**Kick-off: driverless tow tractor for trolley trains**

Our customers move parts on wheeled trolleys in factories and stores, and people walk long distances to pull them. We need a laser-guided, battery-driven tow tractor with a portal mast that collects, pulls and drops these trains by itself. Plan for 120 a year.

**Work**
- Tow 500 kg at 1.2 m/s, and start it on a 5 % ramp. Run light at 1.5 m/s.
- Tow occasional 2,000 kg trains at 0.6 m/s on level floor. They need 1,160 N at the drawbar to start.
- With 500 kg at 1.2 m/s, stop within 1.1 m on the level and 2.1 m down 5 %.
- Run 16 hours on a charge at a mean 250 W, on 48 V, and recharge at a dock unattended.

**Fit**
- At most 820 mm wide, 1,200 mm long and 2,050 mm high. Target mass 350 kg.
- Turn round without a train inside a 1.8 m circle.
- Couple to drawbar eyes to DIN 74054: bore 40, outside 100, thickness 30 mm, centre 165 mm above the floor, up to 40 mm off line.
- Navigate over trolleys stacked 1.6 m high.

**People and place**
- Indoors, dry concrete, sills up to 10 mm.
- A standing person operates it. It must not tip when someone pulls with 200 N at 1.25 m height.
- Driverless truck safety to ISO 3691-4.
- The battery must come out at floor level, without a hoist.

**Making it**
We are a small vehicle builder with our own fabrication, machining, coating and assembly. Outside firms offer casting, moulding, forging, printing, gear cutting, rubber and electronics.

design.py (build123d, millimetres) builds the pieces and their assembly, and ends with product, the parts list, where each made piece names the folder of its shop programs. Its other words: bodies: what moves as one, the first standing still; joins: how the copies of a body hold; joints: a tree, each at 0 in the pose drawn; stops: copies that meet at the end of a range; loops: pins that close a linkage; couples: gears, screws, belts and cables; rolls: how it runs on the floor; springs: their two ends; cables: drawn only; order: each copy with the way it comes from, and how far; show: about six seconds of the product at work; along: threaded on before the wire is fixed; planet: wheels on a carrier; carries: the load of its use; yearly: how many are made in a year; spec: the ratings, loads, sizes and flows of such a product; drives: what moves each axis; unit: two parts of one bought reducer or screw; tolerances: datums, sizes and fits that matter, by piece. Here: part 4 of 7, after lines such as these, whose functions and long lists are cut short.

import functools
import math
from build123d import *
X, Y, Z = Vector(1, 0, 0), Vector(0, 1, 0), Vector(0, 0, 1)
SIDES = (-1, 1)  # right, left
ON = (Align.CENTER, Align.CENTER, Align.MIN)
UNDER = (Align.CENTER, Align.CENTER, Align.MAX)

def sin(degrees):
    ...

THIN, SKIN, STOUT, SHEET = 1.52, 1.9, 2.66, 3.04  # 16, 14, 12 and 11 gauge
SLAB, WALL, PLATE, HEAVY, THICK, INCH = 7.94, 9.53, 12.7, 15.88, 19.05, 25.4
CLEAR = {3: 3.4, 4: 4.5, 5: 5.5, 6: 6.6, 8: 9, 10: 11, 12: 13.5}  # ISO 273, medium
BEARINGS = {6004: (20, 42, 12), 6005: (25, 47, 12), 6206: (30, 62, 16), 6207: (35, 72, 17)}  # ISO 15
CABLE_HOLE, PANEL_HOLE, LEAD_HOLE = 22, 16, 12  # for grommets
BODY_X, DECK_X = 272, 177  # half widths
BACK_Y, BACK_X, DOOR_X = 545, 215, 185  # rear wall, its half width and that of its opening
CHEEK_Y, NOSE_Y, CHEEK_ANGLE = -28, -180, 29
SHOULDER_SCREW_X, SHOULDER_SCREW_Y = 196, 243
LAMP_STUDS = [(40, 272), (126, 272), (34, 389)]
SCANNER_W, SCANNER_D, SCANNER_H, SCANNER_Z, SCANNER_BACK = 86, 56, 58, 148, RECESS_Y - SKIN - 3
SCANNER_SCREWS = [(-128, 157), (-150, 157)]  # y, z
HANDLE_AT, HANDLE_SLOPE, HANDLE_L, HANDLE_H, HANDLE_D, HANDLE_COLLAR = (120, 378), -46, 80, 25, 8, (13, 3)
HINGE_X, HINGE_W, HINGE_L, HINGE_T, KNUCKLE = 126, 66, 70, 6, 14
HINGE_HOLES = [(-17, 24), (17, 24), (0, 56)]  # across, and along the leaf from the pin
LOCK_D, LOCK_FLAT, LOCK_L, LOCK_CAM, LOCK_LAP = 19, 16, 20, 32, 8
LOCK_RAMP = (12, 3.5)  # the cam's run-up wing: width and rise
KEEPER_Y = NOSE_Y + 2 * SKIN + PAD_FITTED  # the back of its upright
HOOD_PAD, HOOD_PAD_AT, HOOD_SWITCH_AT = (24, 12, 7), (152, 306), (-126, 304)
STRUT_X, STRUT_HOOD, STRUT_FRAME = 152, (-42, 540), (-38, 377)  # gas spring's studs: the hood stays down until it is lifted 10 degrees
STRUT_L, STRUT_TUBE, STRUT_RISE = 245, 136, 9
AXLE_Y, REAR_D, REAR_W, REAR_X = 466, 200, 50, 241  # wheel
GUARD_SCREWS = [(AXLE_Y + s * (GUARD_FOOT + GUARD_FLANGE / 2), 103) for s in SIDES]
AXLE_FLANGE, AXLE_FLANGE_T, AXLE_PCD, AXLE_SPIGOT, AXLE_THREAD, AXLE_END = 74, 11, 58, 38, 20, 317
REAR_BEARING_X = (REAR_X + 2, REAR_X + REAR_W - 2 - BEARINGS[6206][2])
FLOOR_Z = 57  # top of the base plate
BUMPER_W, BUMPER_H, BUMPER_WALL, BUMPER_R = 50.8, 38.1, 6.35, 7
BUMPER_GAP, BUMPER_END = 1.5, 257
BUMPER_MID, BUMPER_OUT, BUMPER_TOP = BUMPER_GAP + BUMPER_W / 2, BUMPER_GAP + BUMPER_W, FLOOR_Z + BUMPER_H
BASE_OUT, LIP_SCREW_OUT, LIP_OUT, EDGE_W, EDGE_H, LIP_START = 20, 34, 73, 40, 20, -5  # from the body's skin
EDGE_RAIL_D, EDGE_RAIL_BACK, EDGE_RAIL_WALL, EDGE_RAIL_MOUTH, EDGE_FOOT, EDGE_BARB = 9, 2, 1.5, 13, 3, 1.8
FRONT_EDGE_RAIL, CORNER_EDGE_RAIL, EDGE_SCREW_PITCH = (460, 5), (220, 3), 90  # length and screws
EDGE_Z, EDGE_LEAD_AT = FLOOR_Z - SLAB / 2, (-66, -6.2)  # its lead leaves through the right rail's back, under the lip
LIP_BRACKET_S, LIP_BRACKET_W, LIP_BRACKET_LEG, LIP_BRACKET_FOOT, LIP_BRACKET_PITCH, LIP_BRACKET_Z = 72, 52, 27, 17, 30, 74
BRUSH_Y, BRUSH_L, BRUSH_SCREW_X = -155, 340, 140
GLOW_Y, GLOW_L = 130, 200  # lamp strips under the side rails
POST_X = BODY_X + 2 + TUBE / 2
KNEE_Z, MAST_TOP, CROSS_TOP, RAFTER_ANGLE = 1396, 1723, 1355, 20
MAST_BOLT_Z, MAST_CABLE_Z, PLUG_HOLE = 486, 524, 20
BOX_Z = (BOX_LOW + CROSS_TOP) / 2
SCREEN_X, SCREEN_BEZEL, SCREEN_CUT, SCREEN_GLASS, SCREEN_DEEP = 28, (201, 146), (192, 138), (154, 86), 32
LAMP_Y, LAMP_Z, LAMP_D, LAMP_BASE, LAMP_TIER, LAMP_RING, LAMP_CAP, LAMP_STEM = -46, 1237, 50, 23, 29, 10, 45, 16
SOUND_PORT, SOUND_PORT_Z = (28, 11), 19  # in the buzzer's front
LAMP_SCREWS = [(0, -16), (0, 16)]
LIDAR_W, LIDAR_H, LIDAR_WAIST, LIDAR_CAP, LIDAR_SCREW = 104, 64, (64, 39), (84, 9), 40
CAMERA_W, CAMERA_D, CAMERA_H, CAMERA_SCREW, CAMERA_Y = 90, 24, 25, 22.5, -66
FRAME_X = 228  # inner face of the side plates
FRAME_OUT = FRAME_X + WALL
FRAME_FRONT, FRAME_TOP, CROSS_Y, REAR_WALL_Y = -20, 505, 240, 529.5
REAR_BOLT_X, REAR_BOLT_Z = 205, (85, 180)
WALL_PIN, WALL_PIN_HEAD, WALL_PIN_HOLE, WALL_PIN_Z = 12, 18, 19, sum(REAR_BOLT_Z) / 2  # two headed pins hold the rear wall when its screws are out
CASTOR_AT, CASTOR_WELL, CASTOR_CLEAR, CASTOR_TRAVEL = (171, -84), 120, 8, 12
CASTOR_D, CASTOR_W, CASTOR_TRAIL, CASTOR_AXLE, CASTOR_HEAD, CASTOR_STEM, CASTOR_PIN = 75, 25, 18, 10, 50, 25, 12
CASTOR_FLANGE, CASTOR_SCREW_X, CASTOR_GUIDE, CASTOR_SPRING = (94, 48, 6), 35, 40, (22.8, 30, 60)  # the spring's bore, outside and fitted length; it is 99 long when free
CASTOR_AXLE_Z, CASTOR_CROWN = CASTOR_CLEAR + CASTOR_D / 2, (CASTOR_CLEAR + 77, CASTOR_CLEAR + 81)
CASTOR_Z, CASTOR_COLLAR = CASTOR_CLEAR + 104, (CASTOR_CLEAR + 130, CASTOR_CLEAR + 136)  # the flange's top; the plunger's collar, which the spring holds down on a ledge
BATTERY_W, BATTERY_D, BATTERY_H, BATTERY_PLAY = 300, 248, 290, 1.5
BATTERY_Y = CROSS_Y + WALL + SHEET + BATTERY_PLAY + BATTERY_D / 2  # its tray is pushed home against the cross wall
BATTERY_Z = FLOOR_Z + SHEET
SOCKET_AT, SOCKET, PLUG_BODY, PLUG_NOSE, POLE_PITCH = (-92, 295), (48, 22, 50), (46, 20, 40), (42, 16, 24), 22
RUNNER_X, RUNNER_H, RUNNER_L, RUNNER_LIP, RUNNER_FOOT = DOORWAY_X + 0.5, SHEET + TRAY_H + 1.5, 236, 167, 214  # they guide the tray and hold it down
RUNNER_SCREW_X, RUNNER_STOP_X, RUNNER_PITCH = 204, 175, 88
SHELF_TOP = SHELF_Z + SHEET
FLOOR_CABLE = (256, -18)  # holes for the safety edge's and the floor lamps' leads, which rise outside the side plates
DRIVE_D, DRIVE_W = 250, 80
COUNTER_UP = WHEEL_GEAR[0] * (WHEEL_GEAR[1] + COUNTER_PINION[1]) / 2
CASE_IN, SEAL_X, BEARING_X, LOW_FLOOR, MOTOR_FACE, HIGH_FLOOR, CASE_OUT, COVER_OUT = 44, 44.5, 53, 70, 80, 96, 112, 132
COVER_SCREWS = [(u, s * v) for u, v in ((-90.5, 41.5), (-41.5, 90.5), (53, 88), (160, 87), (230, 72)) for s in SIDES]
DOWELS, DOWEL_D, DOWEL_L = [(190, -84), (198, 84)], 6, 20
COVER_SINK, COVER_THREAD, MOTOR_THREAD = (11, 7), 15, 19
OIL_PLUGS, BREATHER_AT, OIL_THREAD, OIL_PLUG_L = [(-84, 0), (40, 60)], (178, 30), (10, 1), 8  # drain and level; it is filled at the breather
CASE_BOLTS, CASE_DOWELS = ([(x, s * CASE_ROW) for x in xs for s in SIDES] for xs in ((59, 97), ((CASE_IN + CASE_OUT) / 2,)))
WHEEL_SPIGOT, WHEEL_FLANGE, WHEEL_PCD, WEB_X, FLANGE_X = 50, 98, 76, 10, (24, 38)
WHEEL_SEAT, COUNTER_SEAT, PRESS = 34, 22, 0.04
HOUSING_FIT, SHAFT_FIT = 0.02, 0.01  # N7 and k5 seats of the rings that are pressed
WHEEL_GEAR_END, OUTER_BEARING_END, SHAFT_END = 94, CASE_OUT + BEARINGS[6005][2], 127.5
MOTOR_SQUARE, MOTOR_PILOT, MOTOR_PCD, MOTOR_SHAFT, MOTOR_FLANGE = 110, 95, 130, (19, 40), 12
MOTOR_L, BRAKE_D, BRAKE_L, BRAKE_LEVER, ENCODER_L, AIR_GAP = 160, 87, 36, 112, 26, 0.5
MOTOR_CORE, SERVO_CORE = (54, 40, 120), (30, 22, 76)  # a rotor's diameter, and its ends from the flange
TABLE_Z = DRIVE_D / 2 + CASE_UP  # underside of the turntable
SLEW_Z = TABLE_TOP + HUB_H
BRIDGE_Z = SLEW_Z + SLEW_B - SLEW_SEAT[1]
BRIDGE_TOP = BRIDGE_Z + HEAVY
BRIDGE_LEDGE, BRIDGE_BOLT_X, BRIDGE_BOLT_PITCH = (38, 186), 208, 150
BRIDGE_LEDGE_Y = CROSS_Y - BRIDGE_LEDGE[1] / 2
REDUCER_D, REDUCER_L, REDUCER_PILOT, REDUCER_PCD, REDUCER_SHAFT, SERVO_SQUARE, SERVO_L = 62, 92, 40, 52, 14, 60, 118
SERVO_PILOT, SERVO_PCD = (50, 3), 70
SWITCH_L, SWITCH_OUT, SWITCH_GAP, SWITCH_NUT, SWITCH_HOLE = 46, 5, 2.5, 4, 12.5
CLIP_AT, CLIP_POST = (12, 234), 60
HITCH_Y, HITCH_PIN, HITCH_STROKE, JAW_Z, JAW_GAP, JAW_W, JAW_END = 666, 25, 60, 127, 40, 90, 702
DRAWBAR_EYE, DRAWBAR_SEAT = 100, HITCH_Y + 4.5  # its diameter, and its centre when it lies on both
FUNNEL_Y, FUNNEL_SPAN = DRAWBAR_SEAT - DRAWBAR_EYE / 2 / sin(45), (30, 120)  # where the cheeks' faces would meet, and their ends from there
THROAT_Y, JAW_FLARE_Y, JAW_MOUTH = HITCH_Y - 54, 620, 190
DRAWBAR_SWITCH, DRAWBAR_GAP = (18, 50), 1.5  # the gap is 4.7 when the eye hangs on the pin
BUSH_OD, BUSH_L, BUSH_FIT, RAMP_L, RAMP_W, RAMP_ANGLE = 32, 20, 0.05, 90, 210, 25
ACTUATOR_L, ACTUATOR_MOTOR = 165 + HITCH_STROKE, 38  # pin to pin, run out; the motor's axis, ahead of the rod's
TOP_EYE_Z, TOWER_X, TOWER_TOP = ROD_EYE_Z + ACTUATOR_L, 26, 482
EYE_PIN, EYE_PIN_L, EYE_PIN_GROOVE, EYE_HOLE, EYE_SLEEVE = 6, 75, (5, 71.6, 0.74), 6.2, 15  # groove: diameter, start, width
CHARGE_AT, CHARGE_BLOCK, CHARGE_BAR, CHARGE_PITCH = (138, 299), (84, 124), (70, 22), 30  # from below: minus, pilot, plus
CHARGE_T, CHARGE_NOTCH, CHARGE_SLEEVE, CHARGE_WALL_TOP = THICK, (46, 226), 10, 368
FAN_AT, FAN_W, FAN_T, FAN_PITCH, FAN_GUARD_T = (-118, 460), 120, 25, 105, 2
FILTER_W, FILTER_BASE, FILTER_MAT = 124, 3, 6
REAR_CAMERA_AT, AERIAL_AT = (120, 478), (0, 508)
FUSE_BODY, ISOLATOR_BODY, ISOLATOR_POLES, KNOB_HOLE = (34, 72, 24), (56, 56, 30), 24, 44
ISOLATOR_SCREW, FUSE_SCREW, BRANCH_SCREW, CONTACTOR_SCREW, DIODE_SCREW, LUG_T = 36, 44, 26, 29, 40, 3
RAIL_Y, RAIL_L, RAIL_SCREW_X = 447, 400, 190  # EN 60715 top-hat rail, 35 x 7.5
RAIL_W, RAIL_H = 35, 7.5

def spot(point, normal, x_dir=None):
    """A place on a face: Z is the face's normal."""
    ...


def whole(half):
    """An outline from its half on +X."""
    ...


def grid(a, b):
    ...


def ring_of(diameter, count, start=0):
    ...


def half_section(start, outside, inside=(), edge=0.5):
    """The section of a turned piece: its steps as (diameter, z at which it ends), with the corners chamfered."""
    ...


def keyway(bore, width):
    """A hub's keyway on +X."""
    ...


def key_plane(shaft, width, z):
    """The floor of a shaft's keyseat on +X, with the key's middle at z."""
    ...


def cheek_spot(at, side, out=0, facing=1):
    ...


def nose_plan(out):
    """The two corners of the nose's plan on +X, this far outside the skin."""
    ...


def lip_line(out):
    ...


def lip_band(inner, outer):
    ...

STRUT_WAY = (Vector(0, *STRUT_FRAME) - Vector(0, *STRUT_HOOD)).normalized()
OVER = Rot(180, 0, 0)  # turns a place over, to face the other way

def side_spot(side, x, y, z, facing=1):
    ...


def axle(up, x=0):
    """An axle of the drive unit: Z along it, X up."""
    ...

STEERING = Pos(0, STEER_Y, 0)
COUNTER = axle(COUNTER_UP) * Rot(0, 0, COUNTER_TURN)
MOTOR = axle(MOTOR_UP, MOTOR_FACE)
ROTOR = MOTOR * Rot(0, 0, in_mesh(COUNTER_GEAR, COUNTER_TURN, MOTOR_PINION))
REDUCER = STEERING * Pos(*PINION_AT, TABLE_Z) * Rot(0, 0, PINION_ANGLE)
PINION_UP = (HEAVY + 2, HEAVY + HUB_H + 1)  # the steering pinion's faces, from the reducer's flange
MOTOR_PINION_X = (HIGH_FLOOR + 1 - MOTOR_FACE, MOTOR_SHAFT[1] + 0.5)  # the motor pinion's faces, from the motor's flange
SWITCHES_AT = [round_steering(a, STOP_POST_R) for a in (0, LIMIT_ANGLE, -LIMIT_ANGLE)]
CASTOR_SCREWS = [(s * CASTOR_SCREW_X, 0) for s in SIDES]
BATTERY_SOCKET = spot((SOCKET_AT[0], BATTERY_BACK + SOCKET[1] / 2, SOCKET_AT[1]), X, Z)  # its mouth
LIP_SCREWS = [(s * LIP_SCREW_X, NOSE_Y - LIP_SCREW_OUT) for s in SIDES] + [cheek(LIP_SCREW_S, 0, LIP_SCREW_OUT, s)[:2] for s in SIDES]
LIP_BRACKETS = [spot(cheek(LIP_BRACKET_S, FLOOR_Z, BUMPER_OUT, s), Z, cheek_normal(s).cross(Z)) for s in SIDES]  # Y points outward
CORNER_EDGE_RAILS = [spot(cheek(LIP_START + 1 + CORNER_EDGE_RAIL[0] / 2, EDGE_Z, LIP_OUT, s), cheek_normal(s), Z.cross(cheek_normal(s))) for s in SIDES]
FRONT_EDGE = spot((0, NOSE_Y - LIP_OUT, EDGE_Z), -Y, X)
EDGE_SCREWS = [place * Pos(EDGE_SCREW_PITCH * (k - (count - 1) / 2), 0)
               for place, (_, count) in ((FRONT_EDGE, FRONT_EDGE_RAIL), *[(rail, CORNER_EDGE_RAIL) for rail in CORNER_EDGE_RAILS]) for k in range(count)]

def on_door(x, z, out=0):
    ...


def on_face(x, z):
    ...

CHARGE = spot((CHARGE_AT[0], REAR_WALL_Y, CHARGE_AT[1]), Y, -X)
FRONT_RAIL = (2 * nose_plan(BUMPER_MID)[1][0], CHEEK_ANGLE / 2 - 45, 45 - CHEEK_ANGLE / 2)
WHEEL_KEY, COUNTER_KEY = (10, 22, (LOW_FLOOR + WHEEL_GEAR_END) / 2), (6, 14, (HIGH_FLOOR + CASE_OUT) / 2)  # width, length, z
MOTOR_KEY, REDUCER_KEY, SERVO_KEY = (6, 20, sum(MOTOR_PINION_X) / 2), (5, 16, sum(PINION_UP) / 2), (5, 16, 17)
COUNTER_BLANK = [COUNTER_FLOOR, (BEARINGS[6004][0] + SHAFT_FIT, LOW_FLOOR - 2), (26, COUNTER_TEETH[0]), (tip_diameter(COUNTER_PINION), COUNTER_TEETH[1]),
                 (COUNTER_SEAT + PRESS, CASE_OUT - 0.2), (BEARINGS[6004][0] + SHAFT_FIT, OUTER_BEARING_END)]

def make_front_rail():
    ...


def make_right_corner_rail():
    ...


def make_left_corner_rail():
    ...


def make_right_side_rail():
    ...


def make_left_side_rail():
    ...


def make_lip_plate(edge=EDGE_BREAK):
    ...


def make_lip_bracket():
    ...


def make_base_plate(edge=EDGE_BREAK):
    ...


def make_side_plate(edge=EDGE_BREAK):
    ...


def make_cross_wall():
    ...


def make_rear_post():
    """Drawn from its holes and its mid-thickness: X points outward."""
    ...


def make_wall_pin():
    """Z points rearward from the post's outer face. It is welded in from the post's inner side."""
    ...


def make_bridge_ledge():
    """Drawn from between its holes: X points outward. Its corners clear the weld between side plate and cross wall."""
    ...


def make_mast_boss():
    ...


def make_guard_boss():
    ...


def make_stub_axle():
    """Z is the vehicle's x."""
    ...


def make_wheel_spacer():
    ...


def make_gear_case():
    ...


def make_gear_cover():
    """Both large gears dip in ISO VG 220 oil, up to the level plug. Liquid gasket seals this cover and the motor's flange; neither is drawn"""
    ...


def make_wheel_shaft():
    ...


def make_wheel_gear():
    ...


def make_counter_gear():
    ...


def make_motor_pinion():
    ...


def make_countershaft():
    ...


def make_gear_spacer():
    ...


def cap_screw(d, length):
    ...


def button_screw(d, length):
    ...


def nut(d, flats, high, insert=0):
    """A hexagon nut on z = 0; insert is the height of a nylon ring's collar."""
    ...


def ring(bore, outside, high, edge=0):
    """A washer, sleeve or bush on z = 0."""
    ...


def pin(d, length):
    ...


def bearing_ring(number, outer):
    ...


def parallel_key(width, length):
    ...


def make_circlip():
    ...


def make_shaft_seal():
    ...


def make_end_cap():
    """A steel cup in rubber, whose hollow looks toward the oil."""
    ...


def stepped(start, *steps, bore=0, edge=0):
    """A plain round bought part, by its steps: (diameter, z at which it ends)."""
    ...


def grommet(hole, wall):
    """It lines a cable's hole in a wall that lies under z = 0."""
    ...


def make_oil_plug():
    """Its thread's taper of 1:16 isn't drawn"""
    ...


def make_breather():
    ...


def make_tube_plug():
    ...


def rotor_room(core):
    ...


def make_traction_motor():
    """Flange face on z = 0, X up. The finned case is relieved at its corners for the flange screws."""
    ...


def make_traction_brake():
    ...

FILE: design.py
def make_brake_lever():
    """A stirrup round the brake's front half. The vehicle can be pushed only while a hand holds it over, from under the hood: it springs back, and has no latch."""
    r = BRAKE_D / 2
    with BuildPart() as lever:
        with BuildSketch():
            Circle(r + 4)
            Circle(r + 1, mode=Mode.SUBTRACT)
            with Locations((0, -7)):
                Rectangle(2 * BRAKE_D, BRAKE_D, align=(Align.CENTER, Align.MAX), mode=Mode.SUBTRACT)
        extrude(amount=7, both=True)
        with Locations([spot((s * r, 0, 0), X * s) for s in SIDES]):
            Cylinder(4, 3, align=ON)  # pivots
        with Locations(spot((0, r + 2, 0), Y)):
            Cylinder(4, BRAKE_LEVER - r, align=ON)
        with Locations((0, BRAKE_LEVER, 0)):
            Sphere(10)
    return lever.part


def make_traction_encoder():
    with BuildPart() as encoder:
        with Locations((0, 0, -MOTOR_L - BRAKE_L)):
            Cylinder(38, ENCODER_L, align=UNDER)
        chamfer(encoder.edges().sort_by(Axis.Z)[0], 4)
        with Locations((34, 20, -MOTOR_L - BRAKE_L - 10)):
            Box(72, 14, 16, mode=Mode.ADD)  # signal socket
    return encoder.part


def keyed_shaft(steps, shaft, key, thread=0):
    with BuildPart() as shaft_:
        revolve(half_section(steps[0], steps[1:], edge=0.3), Axis.Z)
        with BuildSketch(key_plane(shaft, key[0], key[2])):
            SlotOverall(key[1], key[0])
        extrude(amount=key[0], mode=Mode.SUBTRACT)
        if thread:
            with Locations((0, 0, steps[-1][1])):
                Hole(thread / 2, 14)
    return shaft_.part


def make_traction_rotor():
    journal, (core, front, rear) = MOTOR_SHAFT[0] + 6, MOTOR_CORE
    return keyed_shaft([12 - MOTOR_L, (journal, -rear), (core, -front), (journal, MOTOR_PINION_X[0]), MOTOR_SHAFT], MOTOR_SHAFT[0], MOTOR_KEY, 6)


def make_reducer_case():
    """Output face on z = 0; the motor's flange is at the far end."""
    with BuildPart() as case:
        revolve(half_section(14 - REDUCER_L, [(REDUCER_D - 4, -44), (REDUCER_D, 0), (REDUCER_PILOT, 3)]), Axis.Z)
        with BuildSketch(Plane.XY.offset(-REDUCER_L)):
            RectangleRounded(SERVO_SQUARE, SERVO_SQUARE, 5)
        extrude(amount=14)
        Hole(8.55, 3)
        Cylinder(11.05, REDUCER_L, align=UNDER, mode=Mode.SUBTRACT)
        with Locations((0, 0, -REDUCER_L)):
            Hole(SERVO_PILOT[0] / 2 + 0.02, SERVO_PILOT[1] + 1)
        Cylinder(12.05, REDUCER_L - 9.9, align=UNDER, mode=Mode.SUBTRACT)
        with Locations(ring_of(REDUCER_PCD, 4, 45)):
            Hole(2.5, 12)  # M5
        with Locations([(*p, -REDUCER_L) for p in ring_of(SERVO_PCD, 4, 45)]):
            Hole(2.5, 12)  # M5
    return case.part


def make_reducer_output():
    with BuildPart() as carrier:
        add(keyed_shaft([-49.8, (24, -0.1), (17, PINION_UP[0]), (REDUCER_SHAFT, PINION_UP[1] - 0.5)], REDUCER_SHAFT, REDUCER_KEY, 5))
        with Locations((0, 0, -49.8)):
            Hole(6.1, 20)  # round the sun gear
    return carrier.part


def make_reducer_input():
    with BuildPart() as hub:
        revolve(half_section(SERVO_PILOT[1] + 1 - REDUCER_L, [(22, 10 - REDUCER_L), (24, -50), (12, -30)]), Axis.Z)
        with Locations((0, 0, -REDUCER_L)):
            Hole(REDUCER_SHAFT / 2, 32)
        extrude(Pos(0, 0, -REDUCER_L) * keyway(REDUCER_SHAFT, SERVO_KEY[0]), amount=32, dir=Z, mode=Mode.SUBTRACT)
    return hub.part


def make_steering_motor():
    with BuildPart() as motor:
        with BuildSketch():
            RectangleRounded(SERVO_SQUARE, SERVO_SQUARE, 5)
        extrude(amount=-SERVO_L)
        with BuildSketch(Plane.XY.offset(-7)):
            with Locations(grid(SERVO_SQUARE / 2, SERVO_SQUARE / 2)):
                RectangleRounded(22, 22, 5)
        extrude(amount=-SERVO_L, mode=Mode.SUBTRACT)
        Cylinder(SERVO_PILOT[0] / 2, SERVO_PILOT[1], align=ON)
        with Locations(ring_of(SERVO_PCD, 4, 45)):
            Hole(CLEAR[5] / 2, 7)
        Hole(REDUCER_SHAFT / 2 + 0.05, 94)
        add(rotor_room(SERVO_CORE), mode=Mode.SUBTRACT)
        with Locations((-SERVO_SQUARE / 2 - 9, 0, -60)):
            Box(18, 34, 20)  # sockets
    return motor.part


def make_steering_rotor():
    core, front, rear = SERVO_CORE
    return keyed_shaft([-92, (REDUCER_SHAFT, -rear), (core, -front), (REDUCER_SHAFT, 30)], REDUCER_SHAFT, SERVO_KEY)


def make_drive_wheel():
    """The iron centre. Z is the vehicle's x."""
    with BuildPart() as wheel:
        revolve(half_section(-DRIVE_W / 2, [(DRIVE_D - 40, DRIVE_W / 2)], [(DRIVE_D - 62, WEB_X), (WHEEL_SPIGOT, FLANGE_X[0]), (DRIVE_D - 62, DRIVE_W / 2)], 1), Axis.Z)
        with Locations([(*p, WEB_X) for p in ring_of(WHEEL_PCD, 6)]):
            Hole(CLEAR[10] / 2, FLANGE_X[0] - WEB_X)
    return wheel.part


def tread(diameter, bore, width, start):
    with BuildPart() as tread_:
        revolve(half_section(start, [(diameter, start + width)], [(bore, start + width)], 0), Axis.Z)
        fillet(tread_.edges().filter_by(GeomType.CIRCLE).group_by(SortBy.RADIUS)[-1], 5)
    return tread_.part


def make_rear_wheel():
    """The iron centre, with seats for two bearings 6206."""
    seat, width, end = BEARINGS[6206][1] - HOUSING_FIT, BEARINGS[6206][2], REAR_X + REAR_W
    with BuildPart() as wheel:
        revolve(half_section(REAR_X, [(REAR_D - 30, end)], [(seat, REAR_BEARING_X[0] + width), (seat - 8, REAR_BEARING_X[1]), (seat, end)]), Axis.Z)
        for z in (REAR_X, end - 19):
            with BuildSketch(Plane.XY.offset(z)):
                Circle(REAR_D / 2 - 24)
                Circle(seat / 2 + 10, mode=Mode.SUBTRACT)
            extrude(amount=19, mode=Mode.SUBTRACT)
    return wheel.part


def make_castor_guide():
    """In the castor's parts, Z is the height above the floor and the wheel trails toward +Y."""
    low, roof = CASTOR_Z - CASTOR_FLANGE[2], CASTOR_COLLAR[1] + CASTOR_SPRING[2]
    with BuildPart() as guide:
        with BuildSketch(Plane.XY.offset(low)):
            SlotOverall(*CASTOR_FLANGE[:2])
            with Locations(CASTOR_SCREWS):
                Circle(CLEAR[8] / 2, mode=Mode.SUBTRACT)
        extrude(amount=CASTOR_FLANGE[2])
        revolve(half_section(low, [(CASTOR_GUIDE, roof + 5)], edge=1), Axis.Z)
        revolve(half_section(low, [(CASTOR_STEM + 0.1, CASTOR_COLLAR[0]), (CASTOR_SPRING[1] + 2, roof)], edge=0), Axis.Z, mode=Mode.SUBTRACT)
    return guide.part


def castor_kingpin(play=0):
    """The section of the fork's pivot. Its ball races aren't drawn"""
    top = CASTOR_CROWN[1]
    return half_section(top, [(CASTOR_PIN + play, top + 14), (CASTOR_PIN + 5 + play, top + 18 + play)], edge=0)


def make_castor_plunger():
    """Its head meets the flange at the end of the spring's travel."""
    head = CASTOR_Z - CASTOR_FLANGE[2] - CASTOR_TRAVEL
    with BuildPart() as plunger:
        revolve(half_section(CASTOR_CROWN[1], [(CASTOR_HEAD, head), (CASTOR_STEM, CASTOR_COLLAR[0]), (CASTOR_SPRING[1] + 1.9, CASTOR_COLLAR[1])]), Axis.Z)
        revolve(castor_kingpin(0.1), Axis.Z, mode=Mode.SUBTRACT)
    return plunger.part


def make_castor_fork():
    low, top = CASTOR_CROWN
    with BuildPart() as fork:
        revolve(half_section(low, [(CASTOR_HEAD, top)]), Axis.Z)
        revolve(castor_kingpin(), Axis.Z)
        for side in SIDES:
            with BuildSketch(Plane.YZ.offset(side * (CASTOR_W / 2 + 2))) as leg:
                Polygon((-16, low), (CASTOR_TRAIL - 8, CASTOR_AXLE_Z - 10), (CASTOR_TRAIL + 12, CASTOR_AXLE_Z - 10), (16, low), align=None)
                fillet(leg.vertices().group_by(Axis.Y)[0], 7)
            extrude(amount=1.5, both=True)
        with Locations(spot((0, CASTOR_TRAIL, CASTOR_AXLE_Z), X)):
            Cylinder(CASTOR_AXLE / 2, CASTOR_W + 12)
    return fork.part


def make_actuator_case():
    """The top eye is the origin, with its pin along X; the rod points down and the motor lies at -Y."""
    with BuildPart() as case:
        with BuildSketch(Plane.XY.offset(-12)):
            with Locations((0, -ACTUATOR_MOTOR / 2)):
                SlotOverall(ACTUATOR_MOTOR + 44, 44, rotation=90)
        extrude(amount=-30)
        with BuildSketch(Plane.XY.offset(-12)):  # the socket for winding it by hand
            with Locations((0, -ACTUATOR_MOTOR)):
                RegularPolygon(3, 6, major_radius=False)
        extrude(amount=-8, mode=Mode.SUBTRACT)
        with Locations((0, 0, -42)):
            Cylinder(16.5, 106, align=UNDER)
            with Locations((0, -ACTUATOR_MOTOR)):
                Cylinder(19, 58, align=UNDER)
        with BuildSketch(Plane.YZ):
            Circle(10)
            Rectangle(20, 12, align=(Align.CENTER, Align.MAX))
            Circle(EYE_HOLE / 2, mode=Mode.SUBTRACT)
        extrude(amount=10, both=True)
        with Locations((0, 0, -44)):
            Cylinder(10.05, 110, align=UNDER, mode=Mode.SUBTRACT)
    return case.part


def make_actuator_rod():
    with BuildPart() as rod:
        revolve(half_section(-ACTUATOR_L - 10, [(20, -44 - HITCH_STROKE)]), Axis.Z)
        with Locations(spot((0, 0, -ACTUATOR_L), X)):
            Hole(EYE_HOLE / 2, 12)
    return rod.part


# ================================================================ bought hood fittings
def hinge_leaf(moving):
    """The pin runs along X, the leaf along Y, and its underside lies half a knuckle below the pin."""
    mid, low = HINGE_W / 6, -KNUCKLE / 2
    with BuildPart() as leaf:
        with BuildSketch(Plane.XY.offset(low)) as outline:
            Polygon(*whole([(HINGE_W / 2, 0), (HINGE_W / 2, 22), (13, HINGE_L)]), align=None)
            fillet(outline.vertices().group_by(Axis.Y)[-1], 14)
            fillet(outline.vertices().filter_by_position(Axis.Y, 21, 23), 30)
        extrude(amount=HINGE_T, dir=Z)
        with Locations([(x, y, low + HINGE_T) for x, y in HINGE_HOLES]):
            CounterBoreHole(CLEAR[5] / 2, 5.1, 3)
        with BuildSketch(Plane.YZ):
            Circle(KNUCKLE / 2)
        extrude(amount=HINGE_W / 2, both=True)
        for x, width in ([(s * 2 * mid, 2 * mid + 0.3) for s in SIDES] if moving else [(0, 2 * mid + 0.3)]):  # room for the other leaf's knuckles
            with Locations((x, 0, 0)):
                Box(width, KNUCKLE + 2, 2 * KNUCKLE, mode=Mode.SUBTRACT)
        Cylinder(2.55 if moving else 2.5, HINGE_W, rotation=(0, 90, 0), mode=Mode.SUBTRACT if moving else Mode.ADD)
    return leaf.part


def make_handle():
    with BuildPart() as handle:
        with BuildLine(Plane.XZ) as path:
            FilletPolyline(*whole([(HANDLE_L / 2, 0), (HANDLE_L / 2, HANDLE_H)]), radius=10)
        with BuildSketch(Plane.XY):
            with Locations((HANDLE_L / 2, 0)):
                Circle(HANDLE_D / 2)
        sweep(path=path.line)
        with Locations([(s * HANDLE_L / 2, 0) for s in SIDES]):
            Hole(2, 9)  # M4
    return handle.part


def make_lock_barrel():
    with BuildPart() as barrel:
        Cylinder(LOCK_D / 2, LOCK_L, align=UNDER)
        Box(LOCK_D, LOCK_FLAT, 2 * LOCK_L, mode=Mode.INTERSECT)
        Cylinder(11.5, 2.5, align=ON)
        chamfer(barrel.edges().group_by(Axis.Z)[-1], 1)
        Hole(6.55, 2 * LOCK_L)
    return barrel.part


def make_lock_plug():
    with BuildPart() as plug:
        with Locations((0, 0, 2.5)):
            Cylinder(6.5, LOCK_L + 2.7, align=UNDER)
            Box(2.3, 7.8, 30, mode=Mode.SUBTRACT)  # keyway
    return plug.part


def make_lock_cam():
    """The wing on its leading edge draws the hood onto its pads."""
    face, half, (wide, rise) = -LOCK_L - 0.2, 8, LOCK_RAMP
    with BuildPart() as cam:
        with BuildSketch(Plane.XY.offset(face)) as outline:
            Rectangle(LOCK_CAM, 2 * half, align=(Align.MIN, Align.CENTER))
            fillet(outline.vertices().group_by(Axis.X)[-1].sort_by(Axis.Y)[-1], 3)
            Circle(half)
        extrude(amount=-2)
        with BuildSketch(Plane.YZ.offset(LOCK_CAM)):
            Polygon((-half, face), (-half - wide, face - rise), (-half - wide, face - rise - 2), (-half, face - 2), align=None)
        extrude(amount=2 * half, dir=-X)
        with BuildSketch(Plane.XY.offset(-LOCK_L - 2.2)):
            RegularPolygon(4, 6, major_radius=False)  # its screw
        extrude(amount=-3.5)
    return cam.part


def strut_socket(x, way):
    with BuildPart() as socket:
        with Locations((x, 0, STRUT_RISE - 2.4)):
            Cylinder(6.5, 8, align=ON)
        with Locations(spot((x + way * 5.2, 0, STRUT_RISE), X * way)):
            Cylinder(4, 10.8, align=ON)
        with Locations((x, 0, STRUT_RISE)):
            Sphere(4.1, mode=Mode.SUBTRACT)
    return socket.part


def make_strut_stud():
    with BuildPart() as stud:
        with BuildSketch():
            RegularPolygon(4, 6, major_radius=False)
        extrude(amount=3.15)
        Cylinder(2.16, STRUT_RISE, align=ON)
        Cylinder(3, 10, align=UNDER)
        with Locations((0, 0, STRUT_RISE)):
            Sphere(4)
    return stud.part


def make_strut_tube():
    with BuildPart() as tube:
        with Locations(spot((16, 0, STRUT_RISE), X)):
            Cylinder(7.5, STRUT_TUBE - 16, align=ON)
            with Locations((0, 0, 6)):
                Cylinder(3.1, STRUT_TUBE, align=ON, mode=Mode.SUBTRACT)
                Cylinder(6.1, STRUT_TUBE - 30, align=ON, mode=Mode.SUBTRACT)
        add(strut_socket(0, 1))
    return tube.part


def make_strut_rod():
    with BuildPart() as rod:
        with Locations(spot((-16, 0, STRUT_RISE), X)):
            Cylinder(3, STRUT_L - STRUT_TUBE - 8, align=UNDER)
        with Locations(spot((STRUT_TUBE - STRUT_L - 8, 0, STRUT_RISE), X)):
            Cylinder(6, 6, align=UNDER)  # its piston ends the hood's swing
        add(strut_socket(0, -1))
    return rod.part


# ================================================================ bought controls, lamps and sensors
def make_stop_body():
    with BuildPart() as body:
        revolve(half_section(-13, [(22, 0), (29.5, 11)], edge=0), Axis.Z)
        fillet(body.edges().group_by(Axis.Z)[-1], 1.2)
        with Locations((0, 0, 11)):
            Hole(9.05, 6)
    return body.part


def make_stop_head():
    with BuildPart() as head:
        with Locations((0, 0, 22)):
            Cylinder(18, 14, align=ON)
        fillet(head.edges().group_by(Axis.Z)[-1], 7)
        fillet(head.edges().group_by(Axis.Z)[0], 1.5)
        with Locations((0, 0, 10)):
            Cylinder(9, 14, align=ON)
    return head.part


def make_button_nut():
    with BuildPart() as nut_:
        with BuildSketch():
            Circle(14.5)
            with PolarLocations(14.5, 12):
                Circle(1.4, mode=Mode.SUBTRACT)
            Circle(11, mode=Mode.SUBTRACT)
        extrude(amount=6)
    return nut_.part


def make_contact_block():
    with BuildPart() as block:
        with BuildSketch(Plane.XY.offset(-13)):
            RectangleRounded(29.5, 29.5, 2)
        extrude(amount=-6)
        with Locations([(s * 5, 0, -19) for s in SIDES]):
            Box(9.7, 38, 28, align=UNDER)
        with Locations([(*p, -47) for p in grid(5, 14)]):
            Hole(3.2, 2.5)  # terminal screws
    return block.part


def make_push_barrel():
    with BuildPart() as barrel:
        revolve(half_section(-13, [(22, 0), (29.5, 11)], edge=0), Axis.Z)
        chamfer(barrel.edges().group_by(Axis.Z)[-1], 2.2)
        with Locations((0, 0, 11)):
            Hole(11.3, 6)
    return barrel.part


def make_screen_case():
    with BuildPart() as case:
        with BuildSketch():
            RectangleRounded(*SCREEN_BEZEL, 4)
        extrude(amount=6)
        chamfer(case.edges().group_by(Axis.Z)[-1], 1.5)
        with BuildSketch():
            RectangleRounded(SCREEN_CUT[0] - 1, SCREEN_CUT[1] - 1, 2)
        extrude(amount=-SCREEN_DEEP)
        with Locations((0, 0, 6)):
            Box(*SCREEN_GLASS, 2, align=UNDER, mode=Mode.SUBTRACT)
        with Locations((0, 20, -SCREEN_DEEP)):
            Box(120, 24, 12, align=UNDER)  # sockets
    return case.part


def block(width, depth, high, radius=0):
    """A plain bought block on z = 0."""
    with BuildPart() as block_:
        Box(width, depth, high, align=ON)
        if radius:
            fillet(block_.edges().filter_by(Axis.Z), radius)
    return block_.part


def tier(*steps, edge=0, socket=True):
    """A part of the stack light: its spigot enters the part below."""
    with BuildPart() as part:
        add(stepped(-3, (LAMP_D - 8, 0), *steps, edge=edge))
        if socket:
            with Locations((0, 0, steps[-1][1])):
                Hole(LAMP_D / 2 - 4, 3)
    return part.part


def make_stack_base():
    with BuildPart() as base:
        add(stepped(-14, (LAMP_STEM, 0), (LAMP_D, LAMP_BASE), edge=1))  # the lead leaves through the stem
        with Locations((0, 0, LAMP_BASE)):
            Hole(LAMP_D / 2 - 4, 3)
        with Locations(LAMP_SCREWS):
            Hole(2, 12)  # M4
    return base.part


def make_stack_buzzer():
    with BuildPart() as buzzer:
        add(tier((LAMP_D, SOUND_PORT_Z - 8), (LAMP_D - 2, LAMP_CAP), edge=1.5, socket=False))
        with BuildSketch(Plane.XZ.offset(LAMP_D / 4)):
            with Locations((0, SOUND_PORT_Z)):
                RectangleRounded(*SOUND_PORT, 3)
                Rectangle(SOUND_PORT[0], 2, mode=Mode.SUBTRACT)  # a bar across it
        extrude(amount=LAMP_D / 4, mode=Mode.SUBTRACT)
    return buzzer.part


def make_lidar_base():
    with BuildPart() as base:
        Box(LIDAR_W, LIDAR_W, LIDAR_H, align=ON)
        fillet(base.edges().filter_by(Axis.Z), 10)
        chamfer(base.edges().group_by(Axis.Z)[-1], 7)
        with Locations(grid(LIDAR_SCREW, LIDAR_SCREW)):
            Hole(2.5, 10)  # M5
    return base.part


def make_camera_case():
    """It looks toward -Y, and has two M4 holes underneath and two in its back."""
    with BuildPart() as case:
        Box(CAMERA_W, CAMERA_D, CAMERA_H, align=ON)
        fillet(case.edges().filter_by(Axis.Y), 5)
        with Locations((0, -CAMERA_D / 2, CAMERA_H / 2)):
            Box(CAMERA_W - 10, 2, CAMERA_H - 8, mode=Mode.SUBTRACT)
        with Locations([p for s in SIDES for p in (Pos(s * CAMERA_SCREW, 0), spot((s * CAMERA_SCREW, CAMERA_D / 2, CAMERA_H / 2), Y))]):
            Hole(2, 7.5)
    return case.part


def make_scanner_case():
    """Its back is on y = 0."""
    with BuildPart() as case:
        Box(SCANNER_W, SCANNER_D, SCANNER_H - 26, align=(Align.CENTER, Align.MAX, Align.MIN))
        fillet(case.edges().filter_by(Axis.Z).group_by(Axis.Y)[0], 10)
        Box(SCANNER_W, 8, SCANNER_H, align=(Align.CENTER, Align.MAX, Align.MIN))
        with Locations([side_spot(s, SCANNER_W / 2, y - SCANNER_BACK, z - SCANNER_Z) for s in SIDES for y, z in SCANNER_SCREWS]):
            Hole(2, 9)  # M4
    return case.part


def make_scanner_window():
    with BuildPart() as window:
        with Locations((0, -8, SCANNER_H - 26)):
            Box(SCANNER_W - 4, SCANNER_D - 9, 26, align=(Align.CENTER, Align.MAX, Align.MIN))
        fillet(window.edges().filter_by(Axis.Z).group_by(Axis.Y)[0], 24)
    return window.part


def make_safety_edge():
    """It switches after 5 mm, and gives 20 more. Its hollow and its contact strips aren't drawn"""
    back, neck = LIP_OUT + EDGE_RAIL_D, LIP_OUT + EDGE_RAIL_D - EDGE_RAIL_WALL

    def along(edges, out):
        line = Wire.make_polygon(lip_line(out), close=False)
        return [e for e in edges.filter_by(Plane.XY) if line.distance_to(tuple(e @ 0.5)[:2]) < 0.1]

    with BuildPart() as edge:
        with BuildSketch() as outline:
            Polygon(*lip_band(back, LIP_OUT + EDGE_W), align=None)
            fillet([v for v in outline.vertices() if min(math.dist((v.X, v.Y), p) for p in lip_line(LIP_OUT + EDGE_W)) < 0.1], 12)
        extrude(amount=EDGE_H / 2, both=True)
        fillet(edge.edges().filter_by(Plane.XY) - along(edge.edges(), back), 7)
        for inner, outer, high in ((neck, back, EDGE_RAIL_MOUTH), (neck - EDGE_FOOT, neck, EDGE_RAIL_MOUTH + 2 * EDGE_BARB)):  # neck and foot
            with BuildSketch():
                Polygon(*lip_band(inner, outer), align=None)
            extrude(amount=high / 2, both=True)
        chamfer(along(edge.edges(), neck - EDGE_FOOT), 2)  # the foot's lead-in
    return edge.part


def edge_rail(length, screws, lead=False):
    half, wall = EDGE_H / 2, EDGE_RAIL_WALL
    with BuildPart() as rail:
        with BuildSketch(Plane.YZ):
            Polygon(*whole([(half, 0), (half, EDGE_RAIL_D), (EDGE_RAIL_MOUTH / 2, EDGE_RAIL_D), (EDGE_RAIL_MOUTH / 2, EDGE_RAIL_D - wall),
                            (half - wall, EDGE_RAIL_D - wall), (half - wall, EDGE_RAIL_BACK)]), align=None)
        extrude(amount=length / 2, both=True)
        with GridLocations(EDGE_SCREW_PITCH, 0, screws, 1):
            Hole(CLEAR[4] / 2, EDGE_RAIL_BACK)
        if lead:
            with Locations(EDGE_LEAD_AT):
                Hole(2.2, EDGE_RAIL_BACK)
    return rail.part


def make_brush_holder():
    with BuildPart() as holder:
        with Locations((0, 7, 0)):
            Box(BRUSH_L, 20, 2, align=(Align.CENTER, Align.MAX, Align.MAX))
        with Locations((0, -13, 0)):
            Box(BRUSH_L, 7, 14, align=UNDER)
        with Locations((0, -13, -4)):
            Box(BRUSH_L - 4, 4, 14, align=UNDER, mode=Mode.SUBTRACT)
        with Locations([(s * BRUSH_SCREW_X, 0) for s in SIDES]):
            Hole(CLEAR[5] / 2, 2)
    return holder.part


def make_fan_frame():
    with BuildPart() as frame:
        with BuildSketch():
            RectangleRounded(FAN_W, FAN_W, 6)
            Circle(FAN_W / 2 - 2.2, mode=Mode.SUBTRACT)
            with GridLocations(FAN_PITCH, FAN_PITCH, 2, 2):
                Circle(2.15, mode=Mode.SUBTRACT)
        extrude(amount=FAN_T)
        Cylinder(21, 3.4, align=ON)
        with PolarLocations(FAN_W / 4, 4):
            Box(FAN_W / 2 - 2, 4.4, 3.4, align=ON)
    return frame.part


def make_fan_guard():
    """Rings on four spokes, under z = 0."""
    with BuildPart() as guard:
        with BuildSketch():
            RectangleRounded(FAN_W, FAN_W, 6)
            for radius in range(FAN_W // 2 - 3, 16, -7):
                Circle(radius, mode=Mode.SUBTRACT)
                Circle(radius - 5)
            for angle in (45, -45):
                Rectangle(FAN_W, 3, rotation=angle)
            with GridLocations(FAN_PITCH, FAN_PITCH, 2, 2):
                Circle(CLEAR[4] / 2, mode=Mode.SUBTRACT)
        extrude(amount=-FAN_GUARD_T)
    return guard.part

def make_filter_holder():
    with BuildPart() as holder:
        for width, high in ((FILTER_W - 3, FILTER_BASE / 2), (FILTER_W, FILTER_BASE)):  # the cover catches under the step
            with BuildSketch(Plane.XY.offset(high)):
                RectangleRounded(width, width, 6)
                Circle(FAN_W / 2 - 3, mode=Mode.SUBTRACT)
                with GridLocations(FAN_PITCH, FAN_PITCH, 2, 2):
                    Circle(CLEAR[4] / 2, mode=Mode.SUBTRACT)
            extrude(amount=-FILTER_BASE / 2)
    return holder.part


def make_filter_cover():
    inside, top = FILTER_W + 0.2, FILTER_BASE + FILTER_MAT
    with BuildPart() as cover:
        with BuildSketch(Plane.XY.offset(top)):
            RectangleRounded(inside + 3, inside + 3, 7.6)
            with GridLocations(0, 9, 1, 12):
                SlotOverall(FAN_W - 14, 6, mode=Mode.SUBTRACT)
        extrude(amount=1.5)
        for width, low in ((FAN_W + 0.2, FILTER_BASE), (inside, 0.3)):  # round the mat, and round the holder
            with BuildSketch(Plane.XY.offset(top)):
                RectangleRounded(inside + 3, inside + 3, 7.6)
                RectangleRounded(width, width, 6.1, mode=Mode.SUBTRACT)
            extrude(amount=low - top)
        with Locations((0, 0, FILTER_BASE / 2)):
            with PolarLocations(inside / 2, 4):
                Box(1.6, 60, 1.2, align=UNDER)  # barbs
    return cover.part


def make_fan_rotor():
    with BuildPart() as rotor:
        with Locations((0, 0, 3.4)):
            Cylinder(21, FAN_T - 4, align=ON)
        with Locations([Rot(0, 0, 360 * k / 7) * Pos(37, 0, 14) * Rot(38, 0, 0) for k in range(7)]):
            Box(36, 27, 1.4)
    return rotor.part


# ================================================================ bought electrics
def make_battery():
    with BuildPart() as battery:
        Box(BATTERY_W, BATTERY_D, BATTERY_H, align=ON)
        fillet(battery.edges().filter_by(Axis.Z), 6)
        chamfer(battery.edges().group_by(Axis.Z)[0] + battery.edges().group_by(Axis.Z)[-1], 2)
        with Locations(Pos(0, -BATTERY_Y, -BATTERY_Z) * BATTERY_SOCKET):
            Box(*SOCKET, align=UNDER)
            Box(PLUG_NOSE[0], PLUG_NOSE[1] - PRESS, PLUG_NOSE[2], align=UNDER, mode=Mode.SUBTRACT)  # its contact springs grip the plug
        with Locations([(s * BATTERY_W / 2, 0, BATTERY_H - 45) for s in SIDES]):
            Box(24, 70, 26, mode=Mode.SUBTRACT)  # grips
    return battery.part


def make_battery_plug():
    with BuildPart() as plug:
        Box(*PLUG_NOSE, align=UNDER)
        chamfer(plug.edges().group_by(Axis.Z)[0], 1.5)
        Box(*PLUG_BODY, align=ON)
        with Locations([(s * PLUG_BODY[0] / 2, 0, z) for s in SIDES for z in range(10, 35, 6)]):
            Box(3, PLUG_BODY[1], 3, mode=Mode.SUBTRACT)  # finger grip
    return plug.part


def flanged_unit(unit, finned):
    """A driver or computer on a foot plate, with its row of plugs on top along its front."""
    _, (width, depth, high), pitch = unit
    with BuildPart() as box:
        Box(width, depth, LUG_T, align=ON)
        Box(width - 26, depth, high, align=ON)
        with Locations(grid(*pitch)):
            Hole(CLEAR[4] / 2, LUG_T)
        if finned:
            with Locations([(x, 12, high) for x in range(16 - (width - 26) // 2, (width - 26) // 2 - 10, 9)]):
                Box(4.5, depth - 24, 8, align=UNDER, mode=Mode.SUBTRACT)
        with Locations((0, 12 - depth / 2, high)):
            Box(width - 34, 16, 10, align=ON)
    return box.part


def rail_unit(unit):
    """A unit that clips on the top-hat rail, with a terminal row at each end of its face."""
    width, depth, high = unit[1]
    with BuildPart() as box:
        Box(width, depth, high, align=ON)
        with Locations([(0, s * depth / 2, high) for s in SIDES]):
            Box(width, 36, 12, align=UNDER, mode=Mode.SUBTRACT)
        with Locations([(x, s * (depth / 2 - 9), high - 12) for s in SIDES for x in range(7 - width // 2, width // 2 - 4, 8)]):
            Box(4.5, 6, 2, align=UNDER, mode=Mode.SUBTRACT)
        for s in SIDES:  # the two jaws that catch under the rail's lips
            with BuildSketch(Plane.YZ):
                Polygon(*[(s * (RAIL_W / 2 + y), z) for y, z in ((0.05, 0), (0.05, -1), (-0.6, -1), (0.4, -4), (1.6, -4), (1.6, 0))], align=None)
            extrude(amount=10, both=True)
    return box.part


def make_din_rail():
    with BuildPart() as rail:
        with BuildSketch(Plane.YZ):
            Polygon(*whole([(13.5, 0), (13.5, RAIL_H - 1), (RAIL_W / 2, RAIL_H - 1), (RAIL_W / 2, RAIL_H), (12.5, RAIL_H), (12.5, 1)]), align=None)
        extrude(amount=RAIL_L / 2, both=True)
        with Locations([(s * RAIL_SCREW_X, 0) for s in SIDES]):
            Hole(CLEAR[4] / 2, 2)
    return rail.part


def switchgear(screw, width, length, high, round_body=False, studs=SIDES):
    """A body with a foot plate that runs along Y, and two booted studs on top."""
    with BuildPart() as unit:
        with BuildSketch():
            RectangleRounded(width, 2 * screw + 14, 6)
            with Locations([(0, s * screw) for s in SIDES]):
                Circle(CLEAR[5] / 2, mode=Mode.SUBTRACT)
        extrude(amount=LUG_T)
        if round_body:
            Cylinder(width / 2, high, align=ON)
        else:
            Box(width, length, high, align=ON)
        for s in studs:
            with Locations((0, s * (length / 2 - 9), high)):
                Cylinder(5, 8, align=ON)
    return unit.part


def make_isolator():
    with BuildPart() as isolator:
        add(switchgear(ISOLATOR_SCREW, *ISOLATOR_BODY, studs=()))  # its two poles share an inlet at one side, and have their outlets at the next
        with Locations((0, 0, ISOLATOR_BODY[2])):
            Cylinder(4, 10, align=ON)  # its spindle
    return isolator.part


def make_isolator_knob():
    with BuildPart() as knob:
        Cylinder(11, 6, align=ON)
        Box(40, 12, 20, align=ON)
        fillet(knob.edges().group_by(Axis.Z)[-1], 3)
        Hole(4, 10)
    return knob.part


# ================================================================ the vehicle
def tube_place(start, toward, y_dir):
    way = (Vector(toward) - Vector(start)).normalized()
    return spot(start, way.cross(Vector(y_dir)), way)


def rail_place(side, corner):
    """A bumper rail lies with its Z up and runs toward the nose."""
    line = [(BODY_X + BUMPER_MID, BUMPER_END), *nose_plan(BUMPER_MID)]
    a, b = (Vector(side * x, y, FLOOR_Z + BUMPER_H / 2) for x, y in line[corner:corner + 2])
    return spot(a, Z, b - a)


def stub_axle(side, x=0):
    return side_spot(side, x, AXLE_Y, REAR_D / 2)


def on_rail(unit):
    return Pos(unit[0], RAIL_Y, SHELF_TOP + RAIL_H)


def key_at(place, shaft, key):
    return place * key_plane(shaft, key[0], key[2]).location * parallel_key(*key[:2])


def each(places, piece):
    return [place * piece for place in places]


def at(base, points, z=0):
    return [base * Pos(*p, z) for p in points]


def switch_nuts(place, out, wall):
    """The places of the two nuts of a switch that stands this far out of a wall."""
    return [place * Pos(0, 0, z) for z in (out - SWITCH_NUT, out + wall)]


HERE = Location()
WHEEL_AXLE = axle(0)
SLEW = STEERING * Pos(0, 0, SLEW_Z)
TABLE = STEERING * Pos(0, 0, TABLE_Z)
SERVO = REDUCER * Pos(0, 0, -REDUCER_L)
HEAD = Pos(0, 0, MAST_TOP)
STACK = Pos(-POST_X, LAMP_Y, LAMP_Z)
STRUT_TOP, STRUT_FOOT = (spot((STRUT_X, *p), X, STRUT_WAY) for p in (STRUT_HOOD, STRUT_FRAME))
CAMERAS = [HEAD * Pos(0, CAMERA_Y, STOUT), Pos(REAR_CAMERA_AT[0], BACK_Y + SKIN + CAMERA_D / 2, REAR_CAMERA_AT[1] - CAMERA_H / 2) * Rot(0, 0, 180)]
SWITCHES = [Pos(*p, BRIDGE_Z - SWITCH_OUT) for p in SWITCHES_AT]
HOOD_SWITCH = spot((HOOD_SWITCH_AT[0], KEEPER_Y - SKIN - SWITCH_NUT, HOOD_SWITCH_AT[1]), Y, X)
THROAT = Pos(0, THROAT_Y, JAW_Z + THICK + JAW_GAP / 2)
DRAWBAR_OUT = DRAWBAR_SEAT - DRAWBAR_EYE / 2 - DRAWBAR_GAP - THROAT_Y  # how far the switch stands out of the throat
DRAWBAR = THROAT * spot((0, DRAWBAR_OUT, 0), -Y, X)
FUNNEL = [THROAT * Pos(0, FUNNEL_Y - THROAT_Y) * Rot(0, 0, 45 * s) * Pos(s * sum(FUNNEL_SPAN) / 2, 0) for s in SIDES]
RUNNER_STOPS = [Pos(s * RUNNER_STOP_X, BATTERY_Y + RUNNER_PITCH, FLOOR_Z + RUNNER_H + SHEET) for s in SIDES]
BRACKETS = [Pos(0, SHOULDER_SCREW_Y, BRIDGE_TOP) * Rot(0, 0, -90 * s) for s in SIDES]
LAMP_STUD_SPOTS = [cheek_spot(p, s, -SKIN, -1) for s in SIDES for p in LAMP_STUDS]
FAN = on_door(*FAN_AT, -SKIN - FAN_T)
CHARGE_BARS = [CHARGE * Pos(0, k * CHARGE_PITCH, CHARGE_T) for k in (-1, 0, 1)]
RAMP = Pos(0, JAW_END + WALL * sin(RAMP_ANGLE), JAW_Z + THICK) * Rot(-RAMP_ANGLE, 0, 0)
SCREEN = on_face(SCREEN_X, BOX_Z)
CLIP = Pos(*CLIP_AT, BRIDGE_TOP + CLIP_POST)
EYE = spot((-TOWER_X - WALL, HITCH_Y, TOP_EYE_Z), X, -Z)

if __name__ == "__main__":
    assembly = Compound(children=[
        # Chassis and bumper frame, one weldment.
        Pos(0, 0, FLOOR_Z) * make_base_plate(),  # Base plate-1
        *each([Pos(-FRAME_OUT, 0, 0), Pos(FRAME_X, 0, 0)], make_side_plate()),  # Side plate
        Pos(0, CROSS_Y, FLOOR_Z) * make_cross_wall(),  # Cross wall-1
        *each([Pos(s * REAR_BOLT_X, REAR_WALL_Y - 1.5 * PLATE, 0) * Rot(0, 0, 90 - 90 * s) for s in SIDES], make_rear_post()),  # Rear post
        *each([spot((s * REAR_BOLT_X, REAR_WALL_Y - PLATE, WALL_PIN_Z), Y) for s in SIDES], make_wall_pin()),  # Wall pin
        *each([Pos(s * BRIDGE_BOLT_X, BRIDGE_LEDGE_Y, BRIDGE_Z) * Rot(0, 0, 90 - 90 * s) for s in SIDES], make_bridge_ledge()),  # Bridge ledge
        *each([side_spot(s, FRAME_OUT, 0, MAST_BOLT_Z) for s in SIDES], make_mast_boss()),  # Mast boss
        *each([side_spot(s, FRAME_OUT, *p) for s in SIDES for p in GUARD_SCREWS], make_guard_boss()),  # Guard boss
        Pos(FRONT_RAIL[0] / 2, NOSE_Y - BUMPER_MID, FLOOR_Z + BUMPER_H / 2) * Rot(0, 0, 180) * make_front_rail(),  # Front rail-1
        rail_place(-1, 1) * make_right_corner_rail(),  # Right corner rail-1
        rail_place(1, 1) * make_left_corner_rail(),  # Left corner rail-1
        rail_place(-1, 0) * make_right_side_rail(),  # Right side rail-1
        rail_place(1, 0) * make_left_side_rail(),  # Left side rail-1
        *each([rail_place(s, 0) for s in SIDES], make_tube_plug()),  # Rail plug
        # Lip, safety edge, brush and floor lamps.
        Pos(0, 0, FLOOR_Z - SLAB) * make_lip_plate(),  # Lip plate-1
        *each(LIP_BRACKETS, make_lip_bracket()),  # Lip bracket
        *each([place * spot((s * LIP_BRACKET_PITCH / 2, SHEET, LIP_BRACKET_Z - FLOOR_Z), Y) for place in LIP_BRACKETS for s in SIDES], button_screw(6, 10)),  # Lip bracket screw, thread lock
        *each([spot((*p, FLOOR_Z - SLAB), -Z) for p in LIP_SCREWS], button_screw(6, 16)),  # Lip screw, thread lock
        FRONT_EDGE * edge_rail(*FRONT_EDGE_RAIL),  # Front edge rail-1
        *each(CORNER_EDGE_RAILS, edge_rail(*CORNER_EDGE_RAIL, lead=True)),  # Corner edge rail
        *each([place * Pos(0, 0, EDGE_RAIL_BACK) for place in EDGE_SCREWS], button_screw(4, 12)),  # Edge rail screw, thread lock
        Pos(0, 0, EDGE_Z) * make_safety_edge(),  # Safety edge-1
        Pos(0, BRUSH_Y, FLOOR_Z - PLATE) * make_brush_holder(),  # Brush holder-1
        Pos(0, BRUSH_Y - 13, 2) * block(BRUSH_L - 4, 4, FLOOR_Z - PLATE - 6),  # Brush bristles-1
        *each([spot((s * BRUSH_SCREW_X, BRUSH_Y, FLOOR_Z - PLATE - 2), -Z) for s in SIDES], button_screw(5, 10)),  # Brush screw, thread lock
        *each([Pos(s * (BODY_X + LIP_SCREW_OUT + 4), GLOW_Y, FLOOR_Z - 4) for s in SIDES], block(10, GLOW_L, 4)),  # Floor lamp
        *each(at(HERE, whole([FLOOR_CABLE]), FLOOR_Z), grommet(PANEL_HOLE, PLATE)),  # Floor grommet
        # Rear wheels.
        *each([stub_axle(s) for s in SIDES], make_stub_axle()),  # Stub axle
        *each([stub_axle(s, FRAME_X - AXLE_FLANGE_T) * Pos(*p) * OVER for s in SIDES for p in ring_of(AXLE_PCD, 4, 45)], cap_screw(8, 20)),  # Axle screw, thread lock
        *each([stub_axle(s) for s in SIDES], make_rear_wheel()),  # Rear wheel
        *each([stub_axle(s) for s in SIDES], tread(REAR_D, REAR_D - 30, REAR_W, REAR_X)),  # Rear tyre
        *each([stub_axle(s, x) for s in SIDES for x in REAR_BEARING_X], bearing_ring(6206, False)),  # Rear bearing inner ring
        *each([stub_axle(s, x) for s in SIDES for x in REAR_BEARING_X], bearing_ring(6206, True)),  # Rear bearing outer ring
        *each([stub_axle(s) for s in SIDES], make_wheel_spacer()),  # Wheel spacer
        *each([stub_axle(s, REAR_X + REAR_W - 2) for s in SIDES], ring(21, 37, 3)),  # Axle washer
        *each([stub_axle(s, REAR_X + REAR_W + 1) for s in SIDES], nut(AXLE_THREAD, 30, 18, 6)),  # Axle nut
        # Traction gearbox, motor and wheel.
        WHEEL_AXLE * make_gear_case(),  # Gear case-1
        WHEEL_AXLE * make_gear_cover(),  # Gear cover-1
        *each(at(WHEEL_AXLE, COVER_SCREWS, COVER_OUT - COVER_SINK[1]), cap_screw(6, 25)),  # Gear cover screw, thread lock
        *each(at(WHEEL_AXLE, DOWELS, CASE_OUT - DOWEL_L / 2) + at(TABLE, CASE_DOWELS, -DOWEL_L / 2), pin(DOWEL_D, DOWEL_L)),  # Dowel
        *each(at(WHEEL_AXLE, OIL_PLUGS, COVER_OUT), make_oil_plug()),  # Oil plug
        WHEEL_AXLE * Pos(*BREATHER_AT, COVER_OUT) * make_breather(),  # Breather-1
        axle(0, SEAL_X) * make_shaft_seal(),  # Shaft seal-1
        axle(COUNTER_UP, SEAL_X) * make_end_cap(),  # End cap-1
        axle(0, BEARING_X) * bearing_ring(6207, False),  # Wheel bearing inner ring-1
        axle(0, BEARING_X) * bearing_ring(6207, True),  # Wheel bearing outer ring-1
        axle(0, CASE_OUT) * bearing_ring(6005, False),  # Tail bearing inner ring-1
        axle(0, CASE_OUT) * bearing_ring(6005, True),  # Tail bearing outer ring-1
        *each([axle(COUNTER_UP, x) for x in (COUNTER_BLANK[0], CASE_OUT)], bearing_ring(6004, False)),  # Counter bearing inner ring
        *each([axle(COUNTER_UP, x) for x in (COUNTER_BLANK[0], CASE_OUT)], bearing_ring(6004, True)),  # Counter bearing outer ring
        WHEEL_AXLE * make_wheel_shaft(),  # Wheel shaft-1
        key_at(WHEEL_AXLE, WHEEL_SEAT, WHEEL_KEY),  # Wheel gear key-1
        WHEEL_AXLE * make_wheel_gear(),  # Wheel gear-1
        WHEEL_AXLE * make_gear_spacer(),  # Gear spacer-1
        axle(0, OUTER_BEARING_END) * make_circlip(),  # Circlip-1
        COUNTER * make_countershaft(),  # Countershaft-1
        key_at(COUNTER, COUNTER_SEAT, COUNTER_KEY),  # Counter gear key-1
        COUNTER * make_counter_gear(),  # Counter gear-1
        MOTOR * make_traction_motor(),  # Traction motor case-1
        MOTOR * make_traction_brake(),  # Traction motor brake-1
        MOTOR * Pos(0, 0, 12 - MOTOR_L - BRAKE_L) * make_brake_lever(),  # Brake release lever-1
        MOTOR * make_traction_encoder(),  # Traction motor encoder-1
        ROTOR * make_traction_rotor(),  # Traction motor rotor-1
        *each([MOTOR * Pos(*p, -MOTOR_FLANGE) * OVER for p in ring_of(MOTOR_PCD, 4, 45)], cap_screw(8, 25)),  # Traction motor screw, thread lock
        key_at(ROTOR, MOTOR_SHAFT[0], MOTOR_KEY),  # Motor key-1
        ROTOR * make_motor_pinion(),  # Motor pinion-1
        ROTOR * Pos(0, 0, MOTOR_PINION_X[1]) * ring(6.4, 25, 1.5),  # Motor pinion washer-1
        ROTOR * Pos(0, 0, MOTOR_PINION_X[1] + 1.5) * button_screw(6, 12),  # Motor pinion screw, thread lock-1
        WHEEL_AXLE * make_drive_wheel(),  # Drive wheel-1
        WHEEL_AXLE * tread(DRIVE_D, DRIVE_D - 40, DRIVE_W, -DRIVE_W / 2),  # Drive tyre-1
